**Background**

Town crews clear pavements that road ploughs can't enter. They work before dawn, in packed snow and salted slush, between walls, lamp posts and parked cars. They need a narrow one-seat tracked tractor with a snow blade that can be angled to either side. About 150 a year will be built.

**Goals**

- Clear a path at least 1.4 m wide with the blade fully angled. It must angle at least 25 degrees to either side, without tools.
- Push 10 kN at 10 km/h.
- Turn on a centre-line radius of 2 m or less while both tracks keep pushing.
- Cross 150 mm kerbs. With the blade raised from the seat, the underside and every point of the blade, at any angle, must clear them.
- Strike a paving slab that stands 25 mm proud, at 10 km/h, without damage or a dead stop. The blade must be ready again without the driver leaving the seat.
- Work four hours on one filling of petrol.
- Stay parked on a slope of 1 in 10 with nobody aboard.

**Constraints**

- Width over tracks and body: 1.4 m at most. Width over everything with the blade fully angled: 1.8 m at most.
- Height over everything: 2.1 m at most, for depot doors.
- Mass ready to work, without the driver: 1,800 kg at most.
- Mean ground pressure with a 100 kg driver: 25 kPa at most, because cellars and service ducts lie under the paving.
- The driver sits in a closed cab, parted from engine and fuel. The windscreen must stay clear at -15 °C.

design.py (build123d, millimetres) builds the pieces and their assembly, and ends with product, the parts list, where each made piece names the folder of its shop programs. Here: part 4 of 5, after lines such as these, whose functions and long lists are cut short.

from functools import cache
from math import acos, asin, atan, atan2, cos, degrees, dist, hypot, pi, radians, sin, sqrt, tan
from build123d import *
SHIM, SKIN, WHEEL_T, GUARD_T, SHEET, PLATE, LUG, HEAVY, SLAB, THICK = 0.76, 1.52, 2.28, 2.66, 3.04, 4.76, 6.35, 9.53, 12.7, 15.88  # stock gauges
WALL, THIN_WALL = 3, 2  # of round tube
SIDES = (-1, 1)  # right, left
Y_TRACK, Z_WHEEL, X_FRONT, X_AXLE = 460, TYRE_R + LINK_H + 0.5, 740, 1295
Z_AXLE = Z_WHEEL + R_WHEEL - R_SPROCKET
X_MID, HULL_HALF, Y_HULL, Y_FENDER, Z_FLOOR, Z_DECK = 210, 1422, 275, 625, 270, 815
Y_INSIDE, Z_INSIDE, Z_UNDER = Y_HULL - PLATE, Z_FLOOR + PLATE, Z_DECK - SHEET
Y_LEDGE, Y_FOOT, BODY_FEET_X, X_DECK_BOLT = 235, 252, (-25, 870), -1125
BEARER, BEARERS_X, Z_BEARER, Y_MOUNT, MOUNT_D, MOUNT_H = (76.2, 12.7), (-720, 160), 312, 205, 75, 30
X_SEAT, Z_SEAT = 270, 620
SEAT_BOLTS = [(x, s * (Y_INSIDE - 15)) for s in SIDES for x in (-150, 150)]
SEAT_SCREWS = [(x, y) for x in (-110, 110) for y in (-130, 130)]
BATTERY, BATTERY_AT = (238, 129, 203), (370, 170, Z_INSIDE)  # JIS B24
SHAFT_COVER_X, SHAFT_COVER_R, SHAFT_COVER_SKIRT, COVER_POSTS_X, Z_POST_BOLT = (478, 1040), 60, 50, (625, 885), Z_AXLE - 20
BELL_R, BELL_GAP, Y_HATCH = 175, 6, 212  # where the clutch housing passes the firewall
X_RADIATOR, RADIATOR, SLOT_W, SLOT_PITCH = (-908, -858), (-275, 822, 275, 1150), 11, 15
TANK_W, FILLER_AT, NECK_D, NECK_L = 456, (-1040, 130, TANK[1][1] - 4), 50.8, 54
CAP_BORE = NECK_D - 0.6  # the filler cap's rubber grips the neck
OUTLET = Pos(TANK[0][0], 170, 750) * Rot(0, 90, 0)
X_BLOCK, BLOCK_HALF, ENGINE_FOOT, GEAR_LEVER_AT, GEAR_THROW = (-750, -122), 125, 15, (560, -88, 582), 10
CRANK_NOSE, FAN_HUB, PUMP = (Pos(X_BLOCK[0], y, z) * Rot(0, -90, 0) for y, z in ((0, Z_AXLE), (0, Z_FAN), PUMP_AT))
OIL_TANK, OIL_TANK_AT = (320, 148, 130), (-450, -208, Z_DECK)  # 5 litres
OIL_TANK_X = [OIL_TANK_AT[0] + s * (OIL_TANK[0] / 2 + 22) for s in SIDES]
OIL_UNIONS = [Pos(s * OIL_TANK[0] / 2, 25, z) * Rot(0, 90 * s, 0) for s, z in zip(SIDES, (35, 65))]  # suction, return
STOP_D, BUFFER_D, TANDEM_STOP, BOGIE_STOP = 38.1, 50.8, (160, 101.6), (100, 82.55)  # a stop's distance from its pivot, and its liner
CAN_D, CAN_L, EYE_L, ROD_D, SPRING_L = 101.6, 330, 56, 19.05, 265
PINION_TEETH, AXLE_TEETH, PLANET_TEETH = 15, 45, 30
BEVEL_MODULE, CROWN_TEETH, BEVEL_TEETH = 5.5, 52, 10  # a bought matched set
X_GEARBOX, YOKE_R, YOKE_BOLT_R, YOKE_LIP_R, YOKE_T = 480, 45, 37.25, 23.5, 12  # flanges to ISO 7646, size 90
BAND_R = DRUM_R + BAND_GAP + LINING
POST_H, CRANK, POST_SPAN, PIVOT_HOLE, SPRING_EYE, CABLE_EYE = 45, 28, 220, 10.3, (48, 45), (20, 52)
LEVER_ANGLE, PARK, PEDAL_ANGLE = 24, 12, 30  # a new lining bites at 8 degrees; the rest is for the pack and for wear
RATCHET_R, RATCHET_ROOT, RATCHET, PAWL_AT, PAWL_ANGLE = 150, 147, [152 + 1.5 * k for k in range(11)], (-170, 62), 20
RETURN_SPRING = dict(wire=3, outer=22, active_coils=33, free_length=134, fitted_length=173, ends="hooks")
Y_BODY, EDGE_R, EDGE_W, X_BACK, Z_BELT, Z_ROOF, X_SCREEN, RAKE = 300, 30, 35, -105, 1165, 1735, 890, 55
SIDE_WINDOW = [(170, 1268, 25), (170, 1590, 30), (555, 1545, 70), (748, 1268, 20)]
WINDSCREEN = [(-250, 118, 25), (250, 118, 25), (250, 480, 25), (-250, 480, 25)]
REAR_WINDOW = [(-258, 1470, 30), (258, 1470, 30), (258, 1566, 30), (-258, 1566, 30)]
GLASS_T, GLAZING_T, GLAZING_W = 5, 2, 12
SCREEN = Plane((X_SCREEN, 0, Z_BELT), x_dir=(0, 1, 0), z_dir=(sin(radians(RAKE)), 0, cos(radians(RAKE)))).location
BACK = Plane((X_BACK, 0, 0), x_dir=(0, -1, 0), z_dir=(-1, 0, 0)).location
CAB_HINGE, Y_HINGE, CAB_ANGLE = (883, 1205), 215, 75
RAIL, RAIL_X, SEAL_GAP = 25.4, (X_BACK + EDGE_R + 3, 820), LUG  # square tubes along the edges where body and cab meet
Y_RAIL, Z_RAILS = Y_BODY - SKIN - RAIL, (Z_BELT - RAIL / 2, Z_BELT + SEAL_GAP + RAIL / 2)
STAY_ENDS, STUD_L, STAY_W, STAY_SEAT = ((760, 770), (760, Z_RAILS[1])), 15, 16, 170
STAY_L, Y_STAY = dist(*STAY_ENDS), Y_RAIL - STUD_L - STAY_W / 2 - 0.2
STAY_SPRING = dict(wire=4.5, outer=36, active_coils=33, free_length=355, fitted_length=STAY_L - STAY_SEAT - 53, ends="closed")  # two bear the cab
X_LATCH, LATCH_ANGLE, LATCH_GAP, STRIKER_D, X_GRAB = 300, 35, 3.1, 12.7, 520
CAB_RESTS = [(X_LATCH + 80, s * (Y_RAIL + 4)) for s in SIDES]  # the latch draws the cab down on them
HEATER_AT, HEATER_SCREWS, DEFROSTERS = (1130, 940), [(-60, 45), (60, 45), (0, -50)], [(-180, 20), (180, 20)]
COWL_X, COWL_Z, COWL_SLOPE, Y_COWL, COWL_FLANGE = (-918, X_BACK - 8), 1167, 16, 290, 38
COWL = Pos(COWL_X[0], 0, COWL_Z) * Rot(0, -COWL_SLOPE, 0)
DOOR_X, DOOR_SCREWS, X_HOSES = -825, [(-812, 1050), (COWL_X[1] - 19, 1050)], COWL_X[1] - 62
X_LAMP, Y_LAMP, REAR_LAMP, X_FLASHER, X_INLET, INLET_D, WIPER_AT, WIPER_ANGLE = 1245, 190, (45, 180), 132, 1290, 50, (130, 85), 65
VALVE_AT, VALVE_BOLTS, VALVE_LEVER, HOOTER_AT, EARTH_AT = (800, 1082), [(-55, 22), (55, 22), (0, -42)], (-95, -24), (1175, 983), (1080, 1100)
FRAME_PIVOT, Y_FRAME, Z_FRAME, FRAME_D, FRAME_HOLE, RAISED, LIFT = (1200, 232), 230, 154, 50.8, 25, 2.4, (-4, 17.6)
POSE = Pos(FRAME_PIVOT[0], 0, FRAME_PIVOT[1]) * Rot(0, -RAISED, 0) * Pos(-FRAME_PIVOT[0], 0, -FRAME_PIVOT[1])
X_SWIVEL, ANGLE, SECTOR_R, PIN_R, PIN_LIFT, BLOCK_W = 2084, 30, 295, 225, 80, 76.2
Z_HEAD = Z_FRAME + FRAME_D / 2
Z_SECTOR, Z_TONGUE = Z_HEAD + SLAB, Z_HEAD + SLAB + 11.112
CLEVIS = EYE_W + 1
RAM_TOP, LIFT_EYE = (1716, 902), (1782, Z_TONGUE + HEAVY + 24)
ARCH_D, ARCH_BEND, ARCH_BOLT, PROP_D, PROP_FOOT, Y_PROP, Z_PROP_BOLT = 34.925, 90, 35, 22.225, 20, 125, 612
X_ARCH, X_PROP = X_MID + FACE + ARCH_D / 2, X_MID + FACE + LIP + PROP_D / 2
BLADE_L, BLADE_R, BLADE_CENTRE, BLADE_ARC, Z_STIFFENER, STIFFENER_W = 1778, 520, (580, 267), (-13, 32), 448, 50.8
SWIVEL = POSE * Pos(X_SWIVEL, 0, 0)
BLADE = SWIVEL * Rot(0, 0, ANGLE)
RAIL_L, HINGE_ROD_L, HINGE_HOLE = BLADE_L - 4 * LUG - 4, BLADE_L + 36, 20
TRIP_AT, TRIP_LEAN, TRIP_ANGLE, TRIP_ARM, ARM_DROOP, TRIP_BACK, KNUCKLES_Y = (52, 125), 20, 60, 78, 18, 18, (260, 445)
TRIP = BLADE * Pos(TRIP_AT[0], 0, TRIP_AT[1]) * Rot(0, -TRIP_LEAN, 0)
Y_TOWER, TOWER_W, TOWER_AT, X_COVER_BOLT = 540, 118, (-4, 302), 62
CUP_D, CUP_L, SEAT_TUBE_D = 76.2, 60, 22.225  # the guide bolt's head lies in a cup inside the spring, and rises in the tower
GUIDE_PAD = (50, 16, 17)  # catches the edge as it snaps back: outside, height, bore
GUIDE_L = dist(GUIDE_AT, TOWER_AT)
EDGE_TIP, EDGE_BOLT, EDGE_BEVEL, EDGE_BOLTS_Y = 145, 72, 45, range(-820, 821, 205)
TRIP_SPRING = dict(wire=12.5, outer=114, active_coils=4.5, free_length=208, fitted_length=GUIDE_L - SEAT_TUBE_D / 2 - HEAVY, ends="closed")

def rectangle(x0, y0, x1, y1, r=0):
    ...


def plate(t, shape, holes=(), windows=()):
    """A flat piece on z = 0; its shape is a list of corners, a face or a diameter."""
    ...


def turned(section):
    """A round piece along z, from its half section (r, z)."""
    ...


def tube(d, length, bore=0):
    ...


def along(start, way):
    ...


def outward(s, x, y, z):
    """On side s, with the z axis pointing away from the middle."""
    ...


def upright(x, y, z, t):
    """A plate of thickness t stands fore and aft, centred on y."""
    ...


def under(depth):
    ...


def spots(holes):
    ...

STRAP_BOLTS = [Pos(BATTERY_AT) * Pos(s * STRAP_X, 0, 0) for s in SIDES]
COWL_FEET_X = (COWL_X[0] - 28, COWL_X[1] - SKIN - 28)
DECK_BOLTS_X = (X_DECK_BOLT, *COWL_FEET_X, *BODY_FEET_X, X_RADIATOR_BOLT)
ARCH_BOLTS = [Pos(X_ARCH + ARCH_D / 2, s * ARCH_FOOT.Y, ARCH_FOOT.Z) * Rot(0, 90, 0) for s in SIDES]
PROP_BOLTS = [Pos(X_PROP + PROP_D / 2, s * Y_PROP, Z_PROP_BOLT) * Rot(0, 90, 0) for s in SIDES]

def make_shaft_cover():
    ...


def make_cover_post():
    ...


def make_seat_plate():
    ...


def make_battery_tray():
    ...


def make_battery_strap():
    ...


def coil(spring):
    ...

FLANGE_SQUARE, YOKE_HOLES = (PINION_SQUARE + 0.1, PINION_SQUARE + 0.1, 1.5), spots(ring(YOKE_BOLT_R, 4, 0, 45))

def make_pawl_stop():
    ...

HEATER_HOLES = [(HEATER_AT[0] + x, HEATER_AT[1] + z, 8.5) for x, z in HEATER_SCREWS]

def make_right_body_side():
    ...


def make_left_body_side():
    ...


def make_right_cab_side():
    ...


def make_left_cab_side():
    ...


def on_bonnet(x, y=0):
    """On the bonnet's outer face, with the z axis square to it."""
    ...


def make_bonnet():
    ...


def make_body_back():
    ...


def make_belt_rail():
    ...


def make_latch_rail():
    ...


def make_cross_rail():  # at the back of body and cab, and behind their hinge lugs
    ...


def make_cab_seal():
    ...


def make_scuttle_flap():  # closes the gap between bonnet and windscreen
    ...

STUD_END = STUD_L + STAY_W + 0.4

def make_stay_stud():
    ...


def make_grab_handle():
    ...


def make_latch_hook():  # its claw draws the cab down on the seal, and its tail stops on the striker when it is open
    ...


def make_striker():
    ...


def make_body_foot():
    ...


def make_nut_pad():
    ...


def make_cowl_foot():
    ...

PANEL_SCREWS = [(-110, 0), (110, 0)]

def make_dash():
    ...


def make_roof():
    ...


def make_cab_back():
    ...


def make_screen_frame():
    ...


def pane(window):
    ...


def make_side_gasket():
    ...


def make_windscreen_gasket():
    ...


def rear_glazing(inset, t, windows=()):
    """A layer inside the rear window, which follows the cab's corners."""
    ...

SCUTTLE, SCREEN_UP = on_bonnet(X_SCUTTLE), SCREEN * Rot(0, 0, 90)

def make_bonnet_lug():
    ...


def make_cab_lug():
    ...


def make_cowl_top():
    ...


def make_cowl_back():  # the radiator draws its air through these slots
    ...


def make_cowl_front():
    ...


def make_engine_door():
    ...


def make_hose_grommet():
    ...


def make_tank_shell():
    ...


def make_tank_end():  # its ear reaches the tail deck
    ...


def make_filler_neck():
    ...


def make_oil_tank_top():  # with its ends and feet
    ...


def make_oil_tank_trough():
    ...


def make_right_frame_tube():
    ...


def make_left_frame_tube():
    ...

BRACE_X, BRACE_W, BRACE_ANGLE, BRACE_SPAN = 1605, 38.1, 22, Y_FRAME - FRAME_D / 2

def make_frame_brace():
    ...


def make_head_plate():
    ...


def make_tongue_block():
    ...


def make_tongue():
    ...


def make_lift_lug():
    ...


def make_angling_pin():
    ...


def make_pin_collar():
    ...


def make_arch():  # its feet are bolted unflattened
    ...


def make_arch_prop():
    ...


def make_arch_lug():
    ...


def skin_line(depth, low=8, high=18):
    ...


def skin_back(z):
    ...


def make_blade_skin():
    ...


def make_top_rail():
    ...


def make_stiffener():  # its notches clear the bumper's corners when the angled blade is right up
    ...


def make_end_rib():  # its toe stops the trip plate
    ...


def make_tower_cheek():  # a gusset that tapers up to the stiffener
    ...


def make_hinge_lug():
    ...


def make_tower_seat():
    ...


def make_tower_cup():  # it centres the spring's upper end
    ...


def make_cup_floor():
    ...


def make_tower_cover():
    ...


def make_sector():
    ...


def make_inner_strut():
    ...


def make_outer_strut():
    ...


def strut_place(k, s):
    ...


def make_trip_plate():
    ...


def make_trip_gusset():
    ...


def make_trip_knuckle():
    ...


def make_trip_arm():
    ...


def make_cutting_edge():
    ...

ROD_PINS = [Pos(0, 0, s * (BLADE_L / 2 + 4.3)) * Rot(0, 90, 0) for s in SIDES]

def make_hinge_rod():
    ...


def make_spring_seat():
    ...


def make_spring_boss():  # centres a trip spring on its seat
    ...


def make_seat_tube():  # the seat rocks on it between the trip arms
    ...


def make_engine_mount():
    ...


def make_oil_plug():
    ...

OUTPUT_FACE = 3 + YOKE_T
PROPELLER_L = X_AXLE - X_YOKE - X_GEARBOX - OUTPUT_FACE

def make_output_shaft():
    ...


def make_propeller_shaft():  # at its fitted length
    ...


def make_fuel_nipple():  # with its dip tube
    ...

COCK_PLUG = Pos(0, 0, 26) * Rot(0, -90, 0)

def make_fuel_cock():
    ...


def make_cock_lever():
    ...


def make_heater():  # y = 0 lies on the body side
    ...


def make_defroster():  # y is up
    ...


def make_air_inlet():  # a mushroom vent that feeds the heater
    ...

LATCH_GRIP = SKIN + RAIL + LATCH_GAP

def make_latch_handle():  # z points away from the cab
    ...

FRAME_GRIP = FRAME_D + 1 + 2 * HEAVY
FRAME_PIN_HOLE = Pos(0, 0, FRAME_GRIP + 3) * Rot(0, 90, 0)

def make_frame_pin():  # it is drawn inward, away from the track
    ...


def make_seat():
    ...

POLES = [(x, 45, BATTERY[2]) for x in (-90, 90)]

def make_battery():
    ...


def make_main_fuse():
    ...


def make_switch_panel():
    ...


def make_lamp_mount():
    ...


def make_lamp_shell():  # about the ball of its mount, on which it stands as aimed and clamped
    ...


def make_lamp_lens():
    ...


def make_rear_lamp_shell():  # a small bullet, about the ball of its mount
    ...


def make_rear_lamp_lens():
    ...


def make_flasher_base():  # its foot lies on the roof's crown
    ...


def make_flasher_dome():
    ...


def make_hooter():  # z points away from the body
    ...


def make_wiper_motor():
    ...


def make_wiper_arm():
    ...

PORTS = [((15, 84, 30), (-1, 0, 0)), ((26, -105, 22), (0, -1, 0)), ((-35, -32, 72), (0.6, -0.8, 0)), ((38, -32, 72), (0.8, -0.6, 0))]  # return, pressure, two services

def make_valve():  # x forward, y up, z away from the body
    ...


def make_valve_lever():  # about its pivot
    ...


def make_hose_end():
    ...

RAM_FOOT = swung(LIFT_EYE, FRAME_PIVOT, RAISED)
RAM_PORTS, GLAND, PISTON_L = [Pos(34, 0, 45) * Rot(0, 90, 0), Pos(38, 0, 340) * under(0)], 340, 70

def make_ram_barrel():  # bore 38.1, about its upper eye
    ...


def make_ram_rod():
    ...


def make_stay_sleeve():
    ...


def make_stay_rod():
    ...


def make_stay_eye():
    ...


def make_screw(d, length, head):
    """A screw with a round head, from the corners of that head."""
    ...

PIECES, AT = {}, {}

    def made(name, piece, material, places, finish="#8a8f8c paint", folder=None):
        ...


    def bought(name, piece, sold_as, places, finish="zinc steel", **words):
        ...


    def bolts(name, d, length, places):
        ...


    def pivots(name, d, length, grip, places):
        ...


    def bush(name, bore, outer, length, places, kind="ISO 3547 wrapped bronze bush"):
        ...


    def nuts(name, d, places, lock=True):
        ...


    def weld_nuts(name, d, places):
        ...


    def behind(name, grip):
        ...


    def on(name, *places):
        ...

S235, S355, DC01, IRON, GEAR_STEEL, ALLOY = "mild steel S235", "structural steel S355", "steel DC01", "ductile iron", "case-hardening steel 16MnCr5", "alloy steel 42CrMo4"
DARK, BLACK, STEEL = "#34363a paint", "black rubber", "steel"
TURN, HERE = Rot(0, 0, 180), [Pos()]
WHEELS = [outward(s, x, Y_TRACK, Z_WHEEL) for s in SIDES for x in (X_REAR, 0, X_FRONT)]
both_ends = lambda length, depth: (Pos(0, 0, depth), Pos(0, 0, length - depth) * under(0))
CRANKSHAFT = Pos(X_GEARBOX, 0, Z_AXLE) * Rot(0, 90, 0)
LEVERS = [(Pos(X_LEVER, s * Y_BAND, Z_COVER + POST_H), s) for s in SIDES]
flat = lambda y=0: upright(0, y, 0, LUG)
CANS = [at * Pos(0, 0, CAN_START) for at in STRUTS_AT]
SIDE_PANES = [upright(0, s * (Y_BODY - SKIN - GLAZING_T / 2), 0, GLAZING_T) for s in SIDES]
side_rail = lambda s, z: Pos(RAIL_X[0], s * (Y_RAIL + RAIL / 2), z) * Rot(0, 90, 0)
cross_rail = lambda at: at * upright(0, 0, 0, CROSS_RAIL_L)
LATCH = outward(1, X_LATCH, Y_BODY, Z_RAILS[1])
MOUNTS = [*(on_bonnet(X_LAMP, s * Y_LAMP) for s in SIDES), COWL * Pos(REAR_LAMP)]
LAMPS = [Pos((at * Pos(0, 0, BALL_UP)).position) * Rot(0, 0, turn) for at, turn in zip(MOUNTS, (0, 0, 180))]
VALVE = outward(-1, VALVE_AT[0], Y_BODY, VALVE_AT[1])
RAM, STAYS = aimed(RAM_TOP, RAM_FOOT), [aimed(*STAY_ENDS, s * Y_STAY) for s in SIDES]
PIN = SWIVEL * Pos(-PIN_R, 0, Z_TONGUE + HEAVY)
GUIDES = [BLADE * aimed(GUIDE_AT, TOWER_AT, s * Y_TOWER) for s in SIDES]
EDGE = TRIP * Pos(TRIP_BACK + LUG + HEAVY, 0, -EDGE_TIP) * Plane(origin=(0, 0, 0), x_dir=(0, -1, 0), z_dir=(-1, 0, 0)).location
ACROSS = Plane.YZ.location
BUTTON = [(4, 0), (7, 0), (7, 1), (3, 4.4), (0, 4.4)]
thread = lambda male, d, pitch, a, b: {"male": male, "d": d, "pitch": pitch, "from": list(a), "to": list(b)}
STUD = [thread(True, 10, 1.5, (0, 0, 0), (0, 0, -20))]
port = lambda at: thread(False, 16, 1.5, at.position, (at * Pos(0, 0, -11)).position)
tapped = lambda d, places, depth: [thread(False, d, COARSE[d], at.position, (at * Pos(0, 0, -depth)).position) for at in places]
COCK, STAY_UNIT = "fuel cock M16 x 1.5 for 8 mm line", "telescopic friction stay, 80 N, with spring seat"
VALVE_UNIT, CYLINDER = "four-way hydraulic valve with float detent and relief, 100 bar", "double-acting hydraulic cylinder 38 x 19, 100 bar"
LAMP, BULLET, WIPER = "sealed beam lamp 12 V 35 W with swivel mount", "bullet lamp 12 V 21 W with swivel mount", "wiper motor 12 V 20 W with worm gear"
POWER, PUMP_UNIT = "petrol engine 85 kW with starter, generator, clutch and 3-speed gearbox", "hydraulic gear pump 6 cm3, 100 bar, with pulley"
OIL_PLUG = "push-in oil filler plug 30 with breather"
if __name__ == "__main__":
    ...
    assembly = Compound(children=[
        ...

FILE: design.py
        *made("Oil tank top", make_oil_tank_top(), DC01, [Pos(OIL_TANK_AT)], DARK),  # Oil tank top
        *made("Oil tank trough", make_oil_tank_trough(), DC01, AT["Oil tank top"], DARK),  # Oil tank trough
        *bought("Oil union", turned([(6, -WHEEL_T), (8, -WHEEL_T), (8, 0), (12, 0), (12, 5), (8, 5), (8, 30), (6, 30)]), "weld-on hose tail 16", on("Oil tank top", *OIL_UNIONS), STEEL,
                material="steel"),  # Oil union
        *bought("Oil tank plug", make_oil_plug(), OIL_PLUG, on("Oil tank top", Pos(0, 0, OIL_TANK[2])), BLACK, material="rubber NBR"),  # Oil tank plug
        *bolts("Oil tank bolt", 8, 16, [Pos(x, -Y_FOOT, Z_DECK + WHEEL_T) for x in OIL_TANK_X]),  # Oil tank bolt
        *weld_nuts("Oil tank nut", 8, behind("Oil tank bolt", WHEEL_T + SHEET)),  # Oil tank nut
        *bought("Engine mount", make_engine_mount(), "rubber mount 75 x 30, 60 Shore A, with M12 stud and M12 socket", [Pos(x, s * Y_MOUNT, Z_BEARER) for x in BEARERS_X for s in SIDES], BLACK, grams=400,
                threads=[thread(True, 12, 1.75, (0, 0, 0), (0, 0, -12)), *tapped(12, [Pos(0, 0, MOUNT_H)], 13)]),  # Engine mount
        *bought("Output shaft", make_output_shaft(), POWER, [CRANKSHAFT], STEEL, threads=tapped(8, [Pos(0, 0, OUTPUT_FACE) * at for at in YOKE_HOLES], YOKE_T)),  # Output shaft
        *bought("Bell seal", tube(2 * BELL_R + 16, 20, 2 * BELL_R), "self-adhesive silicone sponge strip 20 x 8", [Pos(X_BACK - 9, 0, Z_AXLE) * ACROSS], BLACK, material="foam"),  # Bell seal
        *bolts("Engine bolt", 12, 25, on("Engine mount", Pos(0, 0, MOUNT_H + ENGINE_FOOT))),  # Engine bolt
        *bought("Propeller shaft", make_propeller_shaft(), "propeller shaft with two universal joints and a sliding spline, flanges ISO 7646 size 90", [CRANKSHAFT * Pos(0, 0, OUTPUT_FACE)], DARK,
                material="steel", grams=6000),  # Propeller shaft
        *bolts("Flange bolt", 8, 20, on("Propeller shaft", *(end * at for end in both_ends(PROPELLER_L, 8) for at in YOKE_HOLES))),  # Flange bolt
        *made("Cover post", make_cover_post(), S235, [upright(x, s * (SHAFT_COVER_R - SKIN - HEAVY / 2), Z_POST_BOLT, HEAVY) for s in SIDES for x in COVER_POSTS_X]),  # Cover post
        *made("Shaft cover", make_shaft_cover(), DC01, HERE),  # Shaft cover
        *bolts("Post bolt", 8, 12, [outward(s, x, SHAFT_COVER_R, Z_POST_BOLT) for s in SIDES for x in COVER_POSTS_X]),  # Post bolt
        *made("Battery tray", make_battery_tray(), DC01, [Pos(BATTERY_AT)], DARK),  # Battery tray
        *bought("Battery", make_battery(), "starter battery 12 V 45 Ah, JIS B24", on("Battery tray", Pos(0, 0, SKIN)), "black plastic", material="PP", grams=13000),  # Battery
        *bought("Main fuse", make_main_fuse(), "battery terminal clamp with 50 A fuse", on("Battery", Pos(POLES[1])), "red plastic", grams=90),  # Main fuse
        *made("Battery strap", make_battery_strap(), DC01, AT["Battery"], DARK),  # Battery strap
        *bolts("Strap bolt", 8, 20, [at * Pos(0, 0, 2 * SKIN) for at in STRAP_BOLTS]),  # Strap bolt
        *nuts("Strap nut", 8, behind("Strap bolt", 2 * SKIN + PLATE)),  # Strap nut
        *made("Seat plate", make_seat_plate(), S235, [Pos(X_SEAT, 0, Z_SEAT)]),  # Seat plate
        *bought("Seat", make_seat(), "upholstered pan seat with backrest", AT["Seat plate"], "black plastic", material="PVC", grams=7000,
                threads=[thread(False, 8, 1.25, (*p, 0), (*p, 22)) for p in SEAT_SCREWS]),  # Seat
        *bolts("Seat screw", 8, 20, on("Seat", *(Pos(*p) * under(SHEET) for p in SEAT_SCREWS))),  # Seat screw
        *bolts("Seat bolt", 8, 16, on("Seat plate", *spots(SEAT_BOLTS))),  # Seat bolt
        *made("Seat pad", make_nut_pad(), S235, behind("Seat bolt", SHEET), folder="nut_pad"),  # Seat pad

        *made("Right body side", make_right_body_side(), DC01, [upright(0, -Y_BODY, 0, 0)]),  # Right body side
        *made("Left body side", make_left_body_side(), DC01, [upright(0, Y_BODY, 0, 0)]),  # Left body side
        *made("Bonnet", make_bonnet(), DC01, HERE),  # Bonnet
        *made("Body back", make_body_back(), DC01, [Pos(X_BACK, 0) * ACROSS]),  # Body back
        *made("Dash", make_dash(), S235, [BACK * Pos(0, Z_BELT - 65, X_BACK - X_SCREEN + 20)]),  # Dash
        *made("Belt rail", make_belt_rail(), S235, [side_rail(s, Z_RAILS[0]) for s in SIDES]),  # Belt rail
        *made("Cross rail", make_cross_rail(), S235, [cross_rail(at) for z, front in zip(Z_RAILS, (SCUTTLE * Pos(25, 0), SCREEN_UP * Pos(40, 0)))
                                                      for at in (Pos(X_BACK + SKIN + RAIL / 2, 0, z), front * Pos(0, 0, -SKIN - RAIL / 2))]),  # Cross rail
        *made("Striker", make_striker(), S235, [outward(1, X_LATCH, Y_RAIL, Z_RAILS[0]) * under(0)]),  # Striker
        *made("Cab rest", make_pawl_stop(), S235, [Pos(*p, Z_BELT) for p in CAB_RESTS], DARK, folder="pawl_stop"),  # Cab rest
        *bought("Cab seal", make_cab_seal(), "self-adhesive EPDM sponge strip 3/4 x 3/8 inch", [Pos(0, 0, Z_BELT)], BLACK, material="foam"),  # Cab seal
        *made("Scuttle flap", make_scuttle_flap(), "rubber EPDM", [SCUTTLE * Pos(0, 0, -SKIN - GLAZING_T)], BLACK),  # Scuttle flap
        *made("Stay stud", make_stay_stud(), S355, [outward(s, x, Y_RAIL, z) * under(0) for x, z in STAY_ENDS for s in SIDES]),  # Stay stud
        *made("Body foot", make_body_foot(), S235, [Pos(x, s * Y_FOOT, Z_DECK) * Rot(0, 0, 90 - 90 * s) for s in SIDES for x in BODY_FEET_X]),  # Body foot
        *made("Bonnet lug", make_bonnet_lug(), S235, [Pos(CAB_HINGE[0], s * (Y_HINGE + SHEET + 0.3), CAB_HINGE[1]) * Rot(SCUTTLE.orientation) * upright(0, 0, 0, SHEET) for s in SIDES]),  # Bonnet lug
        *made("Tank shell", make_tank_shell(), DC01, HERE),  # Tank shell
        *made("Tank end", make_tank_end(), S235, [upright(0, s * (TANK_W + SHEET) / 2, 0, SHEET) for s in SIDES]),  # Tank end
        *bought("Fuel nipple", make_fuel_nipple(), "weld-in tank union M16 x 1.5 with dip tube", [OUTLET], STEEL, material="steel", threads=[thread(True, 16, 1.5, (0, 0, 16), (0, 0, 2))]),  # Fuel nipple
        *bought("Fuel cock", make_fuel_cock(), COCK, [OUTLET * Pos(0, 0, 4)], "brass", material="brass C360", threads=[thread(False, 16, 1.5, (0, 0, 0), (0, 0, 12))]),  # Fuel cock
        *bought("Cock lever", make_cock_lever(), COCK, on("Fuel cock", COCK_PLUG), "brass", material="brass C360"),  # Cock lever
        *made("Filler neck", make_filler_neck(), S235, [Pos(FILLER_AT)]),  # Filler neck
        *bought("Filler cap", turned([(CAP_BORE / 2, -12), (36, -12), (36, 0), (25, 8, 30), (0, 8), (0, 0), (CAP_BORE / 2, 0)]), "push-on vented filler cap 2 inch, nitrile in a chromed shell",
                on("Filler neck", Pos(0, 0, NECK_L)), "chrome", material="rubber NBR", grams=90),  # Filler cap
        *made("Cowl top", make_cowl_top(), DC01, [COWL]),  # Cowl top
        *made("Cowl back", make_cowl_back(), DC01, HERE),  # Cowl back
        *bought("Radiator seal", plate(12, rectangle(*RADIATOR), windows=[rectangle(*(v + dv for v, dv in zip(RADIATOR, (18, 18, -18, -18))))]), "self-adhesive EPDM sponge strip 18 x 12",
                [Pos(COWL_X[0] + SKIN, 0) * ACROSS], BLACK, material="foam"),  # Radiator seal
        *made("Cowl front", make_cowl_front(), DC01, HERE),  # Cowl front
        *made("Cowl foot", make_cowl_foot(), S235, [Pos(x, s * Y_FOOT, z) for s in SIDES for x, z in zip(COWL_FEET_X, (Z_DECK + SHEET, Z_DECK))]),  # Cowl foot
        *bolts("Foot bolt", 8, 20, on("Body foot", Pos(0, 0, SHEET)) + on("Cowl foot", Pos(0, 0, SHEET))),  # Foot bolt
        *bolts("Deck bolt", 8, 20, on("Tail deck", *(Pos(X_DECK_BOLT, s * Y_FOOT, SHEET) for s in SIDES))),  # Deck bolt
        *made("Nut pad", make_nut_pad(), S235, [Pos(x, s * Y_FOOT, Z_UNDER) * under(0) for s in SIDES for x in DECK_BOLTS_X]),  # Nut pad
        *made("Engine door", make_engine_door(), DC01, [upright(0, s * (Y_COWL - SKIN / 2), 0, SKIN) for s in SIDES]),  # Engine door
        *bought("Door screw", make_screw(8, 10, BUTTON), "ISO7380 M8x10", [outward(s, x, Y_COWL, z) for s in SIDES for x, z in DOOR_SCREWS]),  # Door screw
        *weld_nuts("Door nut", 8, behind("Door screw", 2 * SKIN)),  # Door nut
        *made("Hose grommet", make_hose_grommet(), "rubber EPDM", [upright(X_HOSES, SKIN - Y_COWL - GLAZING_T / 2, Z_DECK + 1, GLAZING_T)], BLACK),  # Hose grommet

        *made("Right cab side", make_right_cab_side(), DC01, AT["Right body side"]),  # Right cab side
        *made("Left cab side", make_left_cab_side(), DC01, AT["Left body side"]),  # Left cab side
        *made("Roof", make_roof(), DC01, HERE),  # Roof
        *made("Cab back", make_cab_back(), DC01, HERE),  # Cab back
        *made("Screen frame", make_screen_frame(), DC01, [SCREEN * Pos(0, 0, -SKIN)]),  # Screen frame
        *made("Cab rail", make_belt_rail(), S235, [side_rail(-1, Z_RAILS[1])], folder="belt_rail"),  # Cab rail
        *made("Latch rail", make_latch_rail(), S235, [side_rail(1, Z_RAILS[1])]),  # Latch rail
        *made("Grab handle", make_grab_handle(), S235, [outward(s, X_GRAB, Y_RAIL, Z_RAILS[1]) * under(0) for s in SIDES]),  # Grab handle
        *bought("Latch handle", make_latch_handle(), "L-handle with a 12 mm journal, 8 mm square and M8 thread", [LATCH], "chrome", material="steel",
                threads=[thread(True, 8, 1.25, (0, 0, -LATCH_GRIP - PLATE + 0.3), (0, 0, -LATCH_GRIP - 17))]),  # Latch handle
        *bought("Latch washer", tube(24, 2.5, 13), "ISO7089 M12", behind("Latch handle", SKIN + RAIL)),  # Latch washer
        *bought("Latch spring", tube(24, 0.5, 13), "DIN137 M12", on("Latch washer", Pos(0, 0, 2.55))),  # Latch spring
        *made("Latch hook", make_latch_hook(), S355, [upright(X_LATCH, Y_BODY - LATCH_GRIP - PLATE / 2, Z_RAILS[1], PLATE)], "zinc steel"),  # Latch hook
        *nuts("Latch nut", 8, behind("Latch handle", LATCH_GRIP + PLATE)),  # Latch nut
        *made("Cab lug", make_cab_lug(), S235, [Pos(CAB_HINGE[0], s * Y_HINGE, CAB_HINGE[1]) * Rot(SCREEN_UP.orientation) * upright(0, 0, 0, SHEET) for s in SIDES]),  # Cab lug
        *pivots("Hinge bolt", 8, 16, 2 * SHEET + 2, [outward(s, CAB_HINGE[0], Y_HINGE + 1.5 * SHEET + 0.3, CAB_HINGE[1]) for s in SIDES]),  # Hinge bolt
        *nuts("Hinge nut", 8, behind("Hinge bolt", 2 * SHEET + 0.4)),  # Hinge nut
        *made("Side gasket", make_side_gasket(), "rubber EPDM", SIDE_PANES, BLACK),  # Side gasket
        *made("Windscreen gasket", make_windscreen_gasket(), "rubber EPDM", [SCREEN * Pos(0, 0, -SKIN - GLAZING_T)], BLACK),  # Windscreen gasket
        *bought("Rear gasket", rear_glazing(SKIN, GLAZING_T, [REAR_WINDOW]), "self-adhesive EPDM glazing strip 9 x 2", HERE, BLACK, material="rubber EPDM"),  # Rear gasket
        *bought("Side pane", pane(SIDE_WINDOW), "toughened glass 5 mm, side pane", [SIDE_PANES[0] * Pos(0, 0, -GLASS_T), SIDE_PANES[1] * Pos(0, 0, GLAZING_T)], "clear", material="glass"),  # Side pane
        *bought("Windscreen", pane(WINDSCREEN), "laminated glass 5 mm, windscreen", on("Windscreen gasket", Pos(0, 0, -GLASS_T)), "clear", material="glass"),  # Windscreen
        *bought("Rear pane", rear_glazing(SKIN + GLAZING_T, GLASS_T), "toughened glass 5 mm, curved rear pane", HERE, "clear", material="glass"),  # Rear pane
        *bought("Stay sleeve", make_stay_sleeve(), STAY_UNIT, STAYS, material="steel", grams=500),  # Stay sleeve
        *bought("Stay rod", make_stay_rod(), STAY_UNIT, STAYS, material="steel", threads=[thread(True, 12, 1.75, (0, 0, STAY_L - 30), (0, 0, STAY_L - 56))]),  # Stay rod

        *made("Stay spring", coil(STAY_SPRING), "spring steel", on("Stay sleeve", Pos(0, 0, STAY_SEAT)), "black paint"),  # Stay spring
        *bought("Stay washer", tube(37, 3, 13), "ISO 7093 washer 12", on("Stay spring", Pos(0, 0, STAY_SPRING["fitted_length"])), material="steel"),  # Stay washer
        *bought("Stay eye", make_stay_eye(), "rod end M12, female, ISO 12240-4", on("Stay rod", Pos(0, 0, STAY_L)), material="steel", threads=tapped(12, [under(50)], 22)),  # Stay eye
        *nuts("Stay nut", 10, on("Stay stud", Pos(0, 0, STUD_END))),  # Stay nut
        *bought("Wiper motor", make_wiper_motor(), WIPER, [SCREEN * Pos(WIPER_AT)], "black plastic", grams=900,
                threads=[thread(True, 12, 1.75, (0, 0, -1), (0, 0, 15))]),  # Wiper motor
        *bought("Wiper spindle", Pos(0, 0, -19.9) * tube(6, 45), WIPER, AT["Wiper motor"], STEEL),  # Wiper spindle
        *bought("Wiper arm", make_wiper_arm(), "wiper arm with 225 blade, for a knurled 6 mm spindle", AT["Wiper motor"], "black plastic", grams=120),  # Wiper arm
        *nuts("Wiper nut", 12, AT["Wiper motor"], False),  # Wiper nut
        *bought("Flasher base", make_flasher_base(), "flashing beacon 12 V 21 W", [Pos(X_FLASHER, 0, Z_ROOF)], "chrome", grams=500, threads=[thread(True, 12, 1.75, (0, 0, 0), (0, 0, -20))]),  # Flasher base
        *bought("Flasher dome", make_flasher_dome(), "flashing beacon 12 V 21 W", on("Flasher base", Pos(0, 0, 16)), "#e0a030 plastic", material="PC"),  # Flasher dome
        *nuts("Flasher nut", 12, behind("Flasher base", SKIN + 0.1)),  # Flasher nut
        *bought("Lamp mount", make_lamp_mount(), LAMP, MOUNTS[:2], "chrome", threads=STUD),  # Lamp mount
        *bought("Lamp shell", make_lamp_shell(), LAMP, LAMPS[:2], "chrome", grams=600),  # Lamp shell
        *bought("Lamp lens", make_lamp_lens(), LAMP, LAMPS[:2], "clear", material="glass"),  # Lamp lens
        *bought("Rear lamp mount", make_lamp_mount(), BULLET, MOUNTS[2:], "chrome", threads=STUD),  # Rear lamp mount
        *bought("Rear lamp shell", make_rear_lamp_shell(), BULLET, LAMPS[2:], "#77797a paint", grams=300),  # Rear lamp shell
        *bought("Rear lamp lens", make_rear_lamp_lens(), BULLET, LAMPS[2:], "clear", material="glass"),  # Rear lamp lens
        *nuts("Lamp nut", 10, [at * under(SKIN + 0.1) for at in MOUNTS]),  # Lamp nut
        *bought("Horn", make_hooter(), "disc horn 12 V 40 W", [outward(-1, HOOTER_AT[0], Y_BODY, HOOTER_AT[1])], "black paint", grams=700, threads=STUD),  # Horn
        *nuts("Horn stud nut", 10, behind("Horn", SKIN)),  # Horn stud nut
        *bought("Earth screw", make_screw(8, 10, BUTTON), "ISO7380 M8x10", [outward(-1, EARTH_AT[0], Y_BODY, EARTH_AT[1])]),  # Earth screw
        *nuts("Earth nut", 8, behind("Earth screw", SKIN), False),  # Earth nut
        *bought("Heater", make_heater(), "hot-water cab heater 4 kW with blower 12 V 60 W", [Pos(HEATER_AT[0], Y_BODY - SKIN, HEATER_AT[1])], "black paint", grams=2500,
                threads=tapped(8, [outward(1, x, 0, z) for x, z in HEATER_SCREWS], 12)),  # Heater
        *bought("Heater screw", make_screw(8, 10, BUTTON), "ISO7380 M8x10", [outward(1, x, Y_BODY, z) for x, z, _ in HEATER_HOLES]),  # Heater screw
        *bought("Air inlet", make_air_inlet(), "mushroom vent for a 50 mm duct", [on_bonnet(X_INLET)], "chrome", material="ABS"),  # Air inlet
        *bought("Defroster", make_defroster(), "defroster nozzle for a 28 mm duct", on("Dash", *(Pos(*p, SHEET) for p in DEFROSTERS)), "black plastic", grams=80,
                threads=[thread(True, 8, 1.25, (0, 0, 0), (0, 0, -16))]),  # Defroster
        *nuts("Defroster nut", 8, behind("Defroster", SHEET)),  # Defroster nut
        *bought("Switch panel", make_switch_panel(), "fused switch and gauge panel 12 V 30 A", on("Dash", Pos(0, 0, SHEET)), "black plastic", grams=900),  # Switch panel
        *bolts("Panel bolt", 8, 20, on("Switch panel", *(Pos(*p, 3) for p in PANEL_SCREWS))),  # Panel bolt
        *nuts("Panel nut", 8, behind("Panel bolt", 3 + SHEET)),  # Panel nut
        *bought("Valve", make_valve(), VALVE_UNIT, [VALVE], "#55585a paint", material="cast iron", grams=4500,
                threads=[*(port(along(*p)) for p in PORTS), *(thread(False, 10, 1.5, (*p, 0), (*p, 18)) for p in VALVE_BOLTS)]),  # Valve
        *bought("Valve lever", make_valve_lever(), VALVE_UNIT, on("Valve", Pos(*VALVE_LEVER, 30)), "black paint"),  # Valve lever
        *bolts("Valve bolt", 10, 16, on("Valve", *(Pos(*p) * under(SKIN) for p in VALVE_BOLTS))),  # Valve bolt

        *made("Arch", make_arch(), S355, HERE),  # Arch
        *made("Arch prop", make_arch_prop(), S355, [Pos(X_PROP, s * Y_PROP, Z_PROP_BOLT - PROP_FOOT) * Rot(0, 0, 90 - 90 * s) for s in SIDES]),  # Arch prop
        *made("Arch lug", make_arch_lug(), S235, [upright(RAM_TOP[0], s * (CLEVIS + LUG) / 2, RAM_TOP[1], LUG) for s in SIDES]),  # Arch lug
        *bolts("Arch bolt", 12, 50, ARCH_BOLTS),  # Arch bolt
        *bolts("Prop bolt", 12, 40, PROP_BOLTS),  # Prop bolt
        *bought("Ram barrel", make_ram_barrel(), CYLINDER, [RAM], "#8a8f8c paint", material="steel", threads=[port(at) for at in RAM_PORTS]),  # Ram barrel
        *bought("Ram rod", make_ram_rod(), CYLINDER, [RAM], "chrome", material="steel"),  # Ram rod
        *bought("Hose end", make_hose_end(), "hose end M16 x 1.5", on("Valve", *(along(*p) for p in PORTS)) + on("Ram barrel", *RAM_PORTS), threads=[thread(True, 16, 1.5, (0, 0, 0), (0, 0, -10))]),  # Hose end
        *pivots("Arch pin", 12, 55, CLEVIS + 2 * LUG, [outward(-1, RAM_TOP[0], CLEVIS / 2 + LUG, RAM_TOP[1])]),  # Arch pin
        *nuts("Arch pin nut", 12, behind("Arch pin", CLEVIS + 2 * LUG)),  # Arch pin nut
        *made("Right frame tube", make_right_frame_tube(), S355, [POSE * Pos(0, -Y_FRAME)], DARK),  # Right frame tube
        *made("Left frame tube", make_left_frame_tube(), S355, [POSE * Pos(0, Y_FRAME)], DARK),  # Left frame tube
        *made("Frame brace", make_frame_brace(), S235, [POSE * Pos(BRACE_X, 0, Z_FRAME) * Rot(0, turn, 0) * Rot(0, 0, -BRACE_ANGLE) for turn in (0, 180)], DARK),  # Frame brace
        *made("Head plate", make_head_plate(), S355, [SWIVEL * Pos(0, 0, Z_HEAD)], DARK),  # Head plate
        *made("Tongue block", make_tongue_block(), S235, [SWIVEL * Pos(0, 0, Z_SECTOR)], DARK),  # Tongue block
        *made("Tongue", make_tongue(), S355, [SWIVEL * Pos(0, 0, Z_TONGUE)], DARK),  # Tongue
        *made("Lift lug", make_lift_lug(), S235, [POSE * upright(LIFT_EYE[0], s * (CLEVIS + LUG) / 2, Z_TONGUE + HEAVY, LUG) for s in SIDES], DARK),  # Lift lug
        *pivots("Lift bolt", 16, 60, CLEVIS + 2 * LUG, [outward(-1, RAM_FOOT[0], CLEVIS / 2 + LUG, RAM_FOOT[1])]),  # Lift bolt
        *nuts("Lift nut", 16, behind("Lift bolt", CLEVIS + 2 * LUG)),  # Lift nut
        *bush("Frame bush", 20, FRAME_HOLE, 50, [outward(s, FRAME_PIVOT[0], Y_FRAME - 25, FRAME_PIVOT[1]) for s in SIDES], "ISO 4379 bronze bush"),  # Frame bush
        *bought("Frame pin", make_frame_pin(), "ISO 2341 B clevis pin 20 x 85", [outward(s, FRAME_PIVOT[0], Y_FRAME - FRAME_GRIP / 2, FRAME_PIVOT[1]) for s in SIDES], material="steel"),  # Frame pin
        *bought("Frame pin keeper", Pos(0, 0, -18) * tube(5.04, 36, 3), "ISO 8752 5x36 spring pin", on("Frame pin", FRAME_PIN_HOLE), STEEL, material="spring steel"),  # Frame pin keeper
        *pivots("Swivel bolt", 20, 60, Z_TONGUE + HEAVY - Z_HEAD, on("Tongue", Pos(0, 0, HEAVY))),  # Swivel bolt
        *nuts("Swivel nut", 20, behind("Swivel bolt", Z_TONGUE + HEAVY - Z_HEAD)),  # Swivel nut
        *made("Angling pin", make_angling_pin(), S355, [PIN], "zinc steel"),  # Angling pin
        *made("Pin collar", make_pin_collar(), S235, [PIN], "zinc steel"),  # Pin collar

        *made("Blade skin", make_blade_skin(), S355, [BLADE]),  # Blade skin
        *made("Top rail", make_top_rail(), S235, [BLADE * Pos(skin_line(SHEET)[2][0], 0, skin_line(SHEET)[2][1]) * Rot(0, BLADE_ARC[1], 0) * Pos(0, 0, -LUG)], DARK),  # Top rail
        *made("Stiffener", make_stiffener(), S235, [BLADE * Pos(skin_back(Z_STIFFENER), 0, Z_STIFFENER)]),  # Stiffener
        *made("End rib", make_end_rib(), S235, [BLADE * upright(0, s * (RAIL_L + LUG) / 2, 0, LUG) for s in SIDES]),  # End rib
        *made("Sector", make_sector(), S355, [BLADE * Pos(0, 0, Z_SECTOR)]),  # Sector
        *made("Inner strut", make_inner_strut(), S235, [strut_place(0, s) for s in SIDES]),  # Inner strut
        *made("Outer strut", make_outer_strut(), S235, [strut_place(1, s) for s in SIDES]),  # Outer strut
        *made("Tower cheek", make_tower_cheek(), S235, [BLADE * upright(0, s * Y_TOWER + e * (TOWER_W + PLATE) / 2, 0, PLATE) for s in SIDES for e in SIDES]),  # Tower cheek
        *made("Hinge lug", make_hinge_lug(), S355, [BLADE * flat(s * y) for s in SIDES for y in KNUCKLES_Y]),  # Hinge lug
        *made("Tower seat", make_tower_seat(), S235, [at * Pos(0, 0, GUIDE_L) for at in GUIDES]),  # Tower seat
        *made("Tower cup", make_tower_cup(), S235, on("Tower seat", Pos(0, 0, -CUP_L))),  # Tower cup
        *made("Cup floor", make_cup_floor(), S355, on("Tower cup", Pos(0, 0, -HEAVY))),  # Cup floor
        *made("Tower cover", make_tower_cover(), DC01, [BLADE * Pos(0, s * Y_TOWER) for s in SIDES]),  # Tower cover
        *bolts("Tower bolt", 8, 16, on("Tower cover", Pos(X_COVER_BOLT, 0, Z_STIFFENER + LUG + SKIN))),  # Tower bolt
        *weld_nuts("Tower nut", 8, behind("Tower bolt", SKIN + LUG)),  # Tower nut
        *made("Trip plate", make_trip_plate(), S355, [TRIP * Pos(TRIP_BACK, 0) * ACROSS]),  # Trip plate
        *made("Trip gusset", make_trip_gusset(), S235, [TRIP * upright(0, s * (BLADE_L - LUG) / 2, 0, LUG) for s in SIDES]),  # Trip gusset
        *made("Trip knuckle", make_trip_knuckle(), S355, [TRIP * flat(s * (y - LUG - 1)) for s in SIDES for y in KNUCKLES_Y]),  # Trip knuckle
        *made("Trip arm", make_trip_arm(), S355, [TRIP * upright(0, s * Y_TOWER + e * (TOWER_W + LUG) / 2, 0, LUG) for s in SIDES for e in SIDES]),  # Trip arm
        *made("Cutting edge", make_cutting_edge(), "wear steel 450 HB", [EDGE], "#55585a paint"),  # Cutting edge
        *bought("Edge screw", make_screw(12, 35, [(6, -7.44), (13.44, 0), (0, 0)]), "ISO10642 M12x35", [EDGE * Pos(y, EDGE_TIP - EDGE_BOLT) * under(0) for y in EDGE_BOLTS_Y]),  # Edge screw
        *nuts("Edge nut", 12, behind("Edge screw", HEAVY + LUG)),  # Edge nut
        *made("Hinge rod", make_hinge_rod(), ALLOY, [TRIP * Rot(90, 0, 0)], "blackened steel"),  # Hinge rod
        *bought("Rod pin", Pos(0, 0, -20) * tube(8.04, 40, 5), "ISO 8752 8x40 spring pin", on("Hinge rod", *ROD_PINS), STEEL, material="spring steel"),  # Rod pin
        *made("Seat tube", make_seat_tube(), S355, [at * upright(0, 0, 0, TOWER_W - 1) for at in GUIDES], DARK),  # Seat tube
        *made("Spring seat", make_spring_seat(), S355, [at * Pos(0, 0, SEAT_TUBE_D / 2) for at in GUIDES], DARK),  # Spring seat
        *made("Spring boss", make_spring_boss(), S235, on("Spring seat", Pos(0, 0, HEAVY)), DARK),  # Spring boss
        *weld_nuts("Guide nut", 16, AT["Spring boss"]),  # Guide nut
        *made("Trip spring", coil(TRIP_SPRING), "spring steel", AT["Spring boss"], "black paint"),  # Trip spring
        *bought("Guide pad", tube(*GUIDE_PAD), "polyurethane buffer ring 50 x 17 x 16, 90 Shore A", AT["Tower cup"], BLACK, material="TPU"),  # Guide pad
        *bought("Guide washer", tube(40, 6, 17), "DIN 6340 washer 17 x 40 x 6", on("Guide pad", Pos(0, 0, GUIDE_PAD[1])), material="steel"),  # Guide washer
        *pivots("Guide bolt", 16, 150, 114, on("Guide washer", Pos(0, 0, 6))),  # Guide bolt
        *pivots("Arm bolt", 16, 155, TOWER_W + 2 * LUG, [at * outward(s, 0, TOWER_W / 2 + LUG, 0) for at, s in zip(GUIDES, SIDES)]),  # Arm bolt
        *nuts("Arm nut", 16, behind("Arm bolt", TOWER_W + 2 * LUG)),  # Arm nut
    ])

    def of(names, k=0, parts=1):
        """The copies of these pieces, or the k-th of so many equal shares of each."""
        return [f"{name}-{i + 1}" for name in names.split(", ") for n in [len(AT[name]) // parts] for i in range(k * n, (k + 1) * n)]

    def place(copy):
        name, number = copy.rsplit("-", 1)
        return AT[name][int(number) - 1]

    def point(copy, *local):
        return list((place(copy) * Pos(local or (0, 0, 0))).position)

    def joined(kind, pairs):
        """In "A: B, C; ..." each copy of A is joined to its share of B and of C."""
        pairs = [(of(a) if a in AT else [a], of(b) if b in AT else [b]) for row in pairs.split("; ") for a, others in [row.split(": ")] for b in others.split(", ")]
        return [[a[i * len(a) // n], b[i * len(b) // n], kind] for a, b in pairs for n in [max(len(a), len(b))] for i in range(n)]

    UP, DOWN, FORE, AFT, LEFT, RIGHT = (0, 0, 1), (0, 0, -1), (1, 0, 0), (-1, 0, 0), (0, 1, 0), (0, -1, 0)
    OWN, BEHIND = (lambda at: Plane(at).z_dir), (lambda at: -Plane(at).z_dir)
    OUT, IN = (lambda at: LEFT if at.position.Y > 0 else RIGHT), (lambda at: RIGHT if at.position.Y > 0 else LEFT)

    def put(names, way=OWN, k=0, parts=1, travel=120):
        """A step for each piece and each way that its copies come from; "A + B" go in together."""
        steps = {}
        for name in names.split(", "):
            for together in zip(*(of(n, k, parts) if n in AT else [n] for n in name.split(" + "))):
                heading = way(place(together[0])) if callable(way) else way
                steps.setdefault((name, *(round(v, 4) for v in heading)), []).extend(together)
        return [{"put": batch, "from": heading, "travel": travel} for (_, *heading), batch in steps.items()]

    def group(name, steps, way, travel=300, **words):
        return [{"group": name, "steps": steps}, {"put": [f"@{name}"], **(words or {"from": list(way), "travel": travel})}]

    BODIES, JOINTS, STOPS, LOOPS, COUPLES, SPRINGS = {"frame": []}, [], [], [], [], []

    def joint(name, parts, carrier, at, axis, ends=(), kind="hinge", **words):
        """A body on its joint; ends: for each end of the range, its value and the two copies that meet there."""
        BODIES[name] = parts
        JOINTS.append({"name": name, "type": kind, "on": carrier, "moves": name, "at": list(at), "axis": list(axis), **words, **({"range": [e[0] for e in ends]} if ends else {})})
        STOPS.extend({"joint": name, "at": value, "between": pair} for value, *pair in ends if pair)

    def couple(follows, drive, ratio, *between):
        COUPLES.append({"follows": follows, "drive": drive, "ratio": ratio, "between": between})

    def pinned(a, b, at, axis=LEFT, **words):
        LOOPS.append({"between": [a, b], "at": list(at), "axis": list(axis), **words})

    def spring(copy, a, b, start, end):
        SPRINGS.append({"copy": copy, "from": [a, point(copy, 0, 0, start)], "to": [b, point(copy, 0, 0, end)]})

    # Drive: the right drum's turn against the case is the steering; every other gear follows from it.
    AXLE_AT, HANDS = (X_AXLE, 0, Z_AXLE), list(enumerate(("right", "left")))
    joint("engine", of("Output shaft, Propeller shaft, Flange bolt, Bevel pinion, Pinion cone, Pinion spacer, Drive flange, Pinion washer, Pinion screw"), "frame", point("Pinion boss-1"), FORE)
    joint("differential", of("Case half, Pinion bush, Case spacer, Case bolt, Case nut, Crown wheel, Crown bolt, Case cone"), "frame", AXLE_AT, LEFT)
    couple("differential", "engine", BEVEL_TEETH / CROWN_TEETH, "Crown wheel-1", "Bevel pinion-1")
    for k, hand in HANDS:
        joint(f"{hand} drum", of("Drum gear, Drum bush, Steering drum, Drum bolt", k, 2), "differential", AXLE_AT, LEFT)
        joint(f"{hand} axle", of("Axle gear, Axle, Axle flange, Axle sleeve, Axle spacer, Axle collar, Axle cone, Sprocket, Sprocket plies, Sprocket sleeve, Sprocket disc, Sprocket bolt, Sprocket nut", k, 2), "differential", AXLE_AT, LEFT)
        couple(f"{hand} axle", f"pinion {3 * k + 1}", -PINION_TEETH / AXLE_TEETH, f"Axle gear-{k + 1}", f"Planet pinion-{3 * k + 1}")
    for n in range(1, 7):
        joint(f"pinion {n}", of("Planet pinion, Planet, Planet pin", n - 1, 6), "differential", point(f"Planet-{n}"), LEFT)
    for n in range(1, 4):
        mate = min(range(4, 7), key=lambda m: dist(point(f"Planet-{m}"), point(f"Planet-{n}")))
        couple(f"pinion {n}", "right drum", -1, f"Planet-{n}", "Drum gear-1")
        couple(f"pinion {mate}", f"pinion {n}", -1, f"Planet pinion-{mate}", f"Planet pinion-{n}")
    couple("left drum", "pinion 4", -1, "Drum gear-2", "Planet-4")

    joint("gear", of("Gear lever"), "frame", GEAR_LEVER_AT, UP, [(s * GEAR_THROW,) for s in SIDES], "ball", holds_by=["Gear lever-1", "Power unit-1"])
    joint("crankshaft", of("Crank pulley"), "frame", CRANK_NOSE.position, FORE)
    for name, parts, at in (("Fan", "Fan pulley, Fan, Fan bolt", FAN_HUB), ("Pump", "Pump pulley", PUMP)):
        joint(name.lower(), of(parts), "frame", at.position, FORE)
        COUPLES.append({"follows": name.lower(), "drive": "crankshaft", "between": [f"{name} pulley-1", "Crank pulley-1"], "belt": f"{name} belt-1"})

    TANDEM_SWING, BOGIE_SWING = (2 * degrees(asin((liner - 2 * WALL - BUFFER_D) / 4 / arm)) for arm, liner in (TANDEM_STOP, BOGIE_STOP))
    BAND_ANGLE = degrees(CRANK * sin(radians(LEVER_ANGLE)) / (2 * BAND_R + SHEET))
    for k, hand in HANDS:
        n, lever, pedal, cheek = k + 1, f"{hand} lever", ("throttle", "clutch")[k], f"Lever cheek-{2 * k + 1}"
        joint(lever, of("Lever cheek, Steering lever, Grip, Pawl stop, Pawl washer, Pawl bolt, Pawl nut", k, 2), "frame", LEVERS[k][0].position, RIGHT,
              [(end, cheek, "Differential cover-1") for end in (0, LEVER_ANGLE)])
        joint(f"{hand} pawl", [f"Parking pawl-{n}"], lever, point(f"Parking pawl-{n}"), RIGHT, [(-PAWL_ANGLE, f"Parking pawl-{n}", f"Parking sector-{n}"), (0, f"Parking pawl-{n}", f"Pawl stop-{n}")],
              after={lever: PARK}, holds_by=[f"Pawl washer-{n}", f"Parking pawl-{n}"])
        joint(f"{hand} rod", of("Trunnion, Brake rod, Spring pack, Adjusting nut, Release nut", k, 2), lever, point(f"Trunnion-{n}"), LEFT)
        joint(f"{hand} band", of("Band lug, Brake bolt, Brake nut", 2 * k + 1, 4), "frame", point(f"Brake band-{n}", BAND_R + SHEET / 2, 0, 0), LEFT, [(0,), (BAND_ANGLE,)], flexes=f"Brake band-{n}")
        pinned(f"{hand} rod", f"{hand} band", point(f"Brake rod-{n}"))
        joint(pedal, of("Pedal foot, Pedal rod, Pedal pad", k, 2), "frame", point(f"Pedal foot-{n}"), LEFT, [(end, f"Pedal foot-{n}", "Nose floor-1") for end in (0, PEDAL_ANGLE)])
        for control, copy in ((lever, f"Return spring-{n}"), (pedal, f"Return spring-{n + 2}")):
            spring(copy, control, "frame", 0, RETURN_SPRING["fitted_length"])

        tandem, bogie = f"{hand} tandem", f"{hand} bogie"
        pivot = lambda i: of("Bearing boss, Pivot cup, Pivot seal, Horn bolt, Horn nut, Spindle", 2 * k + i, 4)
        stub = lambda i: of("Wheel cone, Wheel washer, Wheel nut", 3 * k + i, 6)
        tensioner = of("Slide plate, Clamp plate, Slide bolt, Slide nut, Push block, Tension block, Tension screw, Tension nut, Rear spindle", k, 2)
        joint(tandem, [*of("Tandem beam, Tandem liner, Tandem horn", k, 2), *pivot(0), *stub(0), *stub(1), *tensioner], "frame", point(f"Tandem beam-{n}"), LEFT,
              [(s * TANDEM_SWING, f"Tandem liner-{n}", f"Stop buffer-{n}") for s in SIDES], holds_by="load")
        joint(bogie, [*of("Bogie arm, Bogie liner, Spring horn", k, 2), *pivot(1), *stub(2)], "frame", point(f"Bogie arm-{n}"), LEFT,
              [(s * BOGIE_SWING, f"Bogie liner-{n}", f"Stop buffer-{n + 2}") for s in SIDES], holds_by="load")
        joint(f"{hand} can", of("Spring can, Can end, Can cap", k, 2) + of("Spring eye, Eye bush", 2 * k + 1, 4), bogie, point(f"Spring eye-{2 * n}"), LEFT)
        joint(f"{hand} spring rod", of("Spring rod, Spring piston", k, 2) + of("Spring eye, Eye bush", 2 * k, 4), f"{hand} can", CANS[k].position, OWN(CANS[k]), kind="slide")
        pinned(f"{hand} spring rod", tandem, point(f"Spring eye-{2 * n - 1}"))
        spring(f"Suspension spring-{n}", f"{hand} can", f"{hand} spring rod", 0, SPRING_L)
        for w, carrier in zip(range(3 * k, 3 * n), (tandem, tandem, bogie)):
            joint(f"wheel {w + 1}", of("Hub, Wheel half, Tyre, Valve protector, Wheel cup, Wheel seal, Grease cap", w, 6), carrier, WHEELS[w].position, LEFT)

    CAB_PIECES = ("Right cab side, Left cab side, Roof, Cab back, Screen frame, Cab rail, Latch rail, Grab handle, Latch washer, Cab lug, Side gasket, Windscreen gasket, Rear gasket, Side pane, Windscreen, Rear pane, "
                  "Wiper motor, Wiper nut, Flasher base, Flasher dome, Flasher nut")
    joint("cab", of(CAB_PIECES) + of("Cross rail, Stay stud, Stay nut", 1, 2), "frame", (CAB_HINGE[0], 0, CAB_HINGE[1]), LEFT,
          [(0, "Cab rail-1", "Cab rest-1"), (CAB_ANGLE, "Stay rod-1", "Stay sleeve-1")], after={"latch": LATCH_ANGLE}, holds_by=["Stay rod-1", "Stay sleeve-1"])
    joint("latch", of("Latch handle, Latch spring, Latch hook, Latch nut"), "cab", LATCH.position, LEFT, [(end, "Latch hook-1", "Striker-1") for end in (0, LATCH_ANGLE)],
          holds_by=["Latch spring-1", "Latch washer-1"])
    for k, hand in HANDS:
        stay, rod = f"{hand} stay", f"{hand} stay rod"
        joint(stay, of("Stay sleeve", k, 2), "frame", STAYS[k].position, LEFT)
        joint(rod, of("Stay rod, Stay washer, Stay eye", k, 2), stay, STAYS[k].position, OWN(STAYS[k]), kind="slide")
        pinned(rod, "cab", point(f"Stay eye-{k + 1}"))
        spring(f"Stay spring-{k + 1}", stay, rod, 0, STAY_SPRING["fitted_length"])
        joint(f"{hand} frame pin", of("Frame pin, Frame pin keeper", k, 2), "frame", point(f"Frame pin-{k + 1}"), LEFT)
    joint("fuel cock", of("Cock lever"), "frame", point("Cock lever-1"), DOWN, [(0,), (90,)], holds_by=["Cock lever-1", "Fuel cock-1"])
    joint("wiper", of("Wiper spindle, Wiper arm"), "cab", point("Wiper arm-1"), BEHIND(SCREEN), [(0,), (WIPER_ANGLE,)], holds_by=["Wiper spindle-1", "Wiper motor-1"])
    joint("valve", of("Valve lever"), "frame", point("Valve lever-1"), UP, [(-12,), (12,)], holds_by=["Valve lever-1", "Valve-1"])

    joint("lift", of("Right frame tube, Left frame tube, Frame bush, Frame brace, Head plate, Tongue block, Tongue, Lift lug, Lift bolt, Lift nut, Swivel bolt, Swivel nut"), "frame",
          (FRAME_PIVOT[0], 0, FRAME_PIVOT[1]), RIGHT, [(end, "Ram rod-1", "Ram barrel-1") for end in LIFT], holds_by=["Ram rod-1", "Ram barrel-1"])
    joint("ram", ["Ram barrel-1", *of("Hose end", 2, 3)], "frame", RAM.position, LEFT)
    joint("ram rod", of("Ram rod"), "ram", RAM.position, OWN(RAM), kind="slide")
    pinned("ram rod", "lift", (RAM_FOOT[0], 0, RAM_FOOT[1]))
    BLADE_UP, BLADE_BACK, BLADE_ALONG = OWN(BLADE), -Plane(BLADE).x_dir, Plane(BLADE).y_dir
    joint("pin", of("Angling pin, Pin collar"), "lift", PIN.position, BLADE_UP, [(0,), (PIN_LIFT,)], "slide", comes_out=True)
    BLADE_PIECES = "Blade skin, Top rail, Stiffener, End rib, Sector, Inner strut, Outer strut, Tower cheek, Hinge lug, Tower seat, Tower cup, Cup floor, Guide pad, Tower cover, Tower bolt, Tower nut"
    joint("angle", of(BLADE_PIECES), "lift", point("Sector-1"), BLADE_UP, [(end, "Sector-1", "Tongue block-1") for end in (-2 * ANGLE, 0)],
          after={"pin": PIN_LIFT}, holds_by=["Angling pin-1", "Sector-1"])
    joint("trip", of("Trip plate, Trip gusset, Trip knuckle, Trip arm, Cutting edge, Edge screw, Edge nut, Arm bolt, Arm nut"), "angle", TRIP.position, BLADE_ALONG,
          [(0, "Guide washer-1", "Guide pad-1"), (TRIP_ANGLE, "Trip plate-1", "End rib-1")])
    joint("hinge rod", of("Hinge rod, Rod pin"), "trip", TRIP.position, BLADE_ALONG, slack=True)

    for k, hand in HANDS:
        joint(f"{hand} guide", of("Seat tube, Spring seat, Spring boss, Guide nut, Guide washer, Guide bolt, Trip spring", k, 2), "trip", GUIDES[k].position, BLADE_ALONG)
        pinned(f"{hand} guide", "angle", point(f"Cup floor-{k + 1}", 0, 0, HEAVY / 2), BLADE_ALONG, type="slot", along=list(OWN(GUIDES[k])))
        spring(f"Trip spring-{k + 1}", f"{hand} guide", "angle", 0, TRIP_SPRING["fitted_length"])

    LEVER_POSTS, PEDAL_POSTS = (", ".join(f"Lever post-{n}" for n in numbers) for numbers in ((1, 2, 7, 8), (3, 4, 5, 6, 9, 10)))
    WELDS = joined("weld", "; ".join([
        "Hull side: Nose floor, Tail floor, Bulkhead, Cover ring, Firewall, Housing pad, Seat pad, Fender deck, Stop bar-1, Stop bar-2, Cross tube-1, Cross tube-2, Engine bearer-1, Engine bearer-2",
        "Nose floor: Tail floor, Bulkhead, Cover ring, Frame lug, Cover post, Front bumper, Drain nut-1", "Tail floor: Rear bumper, Firewall, Drain nut-2", "Firewall: Hatch nut", "Cross tube: Shaft bush",
        "Cover ring: Bulkhead, Anchor lug", "Fender deck: Fender skirt, Front bumper, Rear bumper, Firewall, Nut pad", "Fender skirt: Front bumper, Rear bumper", "Hull side: Front bumper, Rear bumper",
        "Front bumper: Bumper nut", "Housing plate: Housing pad, Bulkhead, Cover ring, Nose floor", "Bulkhead: Anchor lug, Pinion pad", "Brake band: Band lug", "Axle: Axle flange",
        f"Differential cover: Parking sector, {LEVER_POSTS}", f"Nose floor: {PEDAL_POSTS}", "Steering lever: Lever cheek",
        "Lever cheek-2: Pawl stop-1", "Lever cheek-4: Pawl stop-2", "Pedal rod: Pedal foot, Pedal pad",
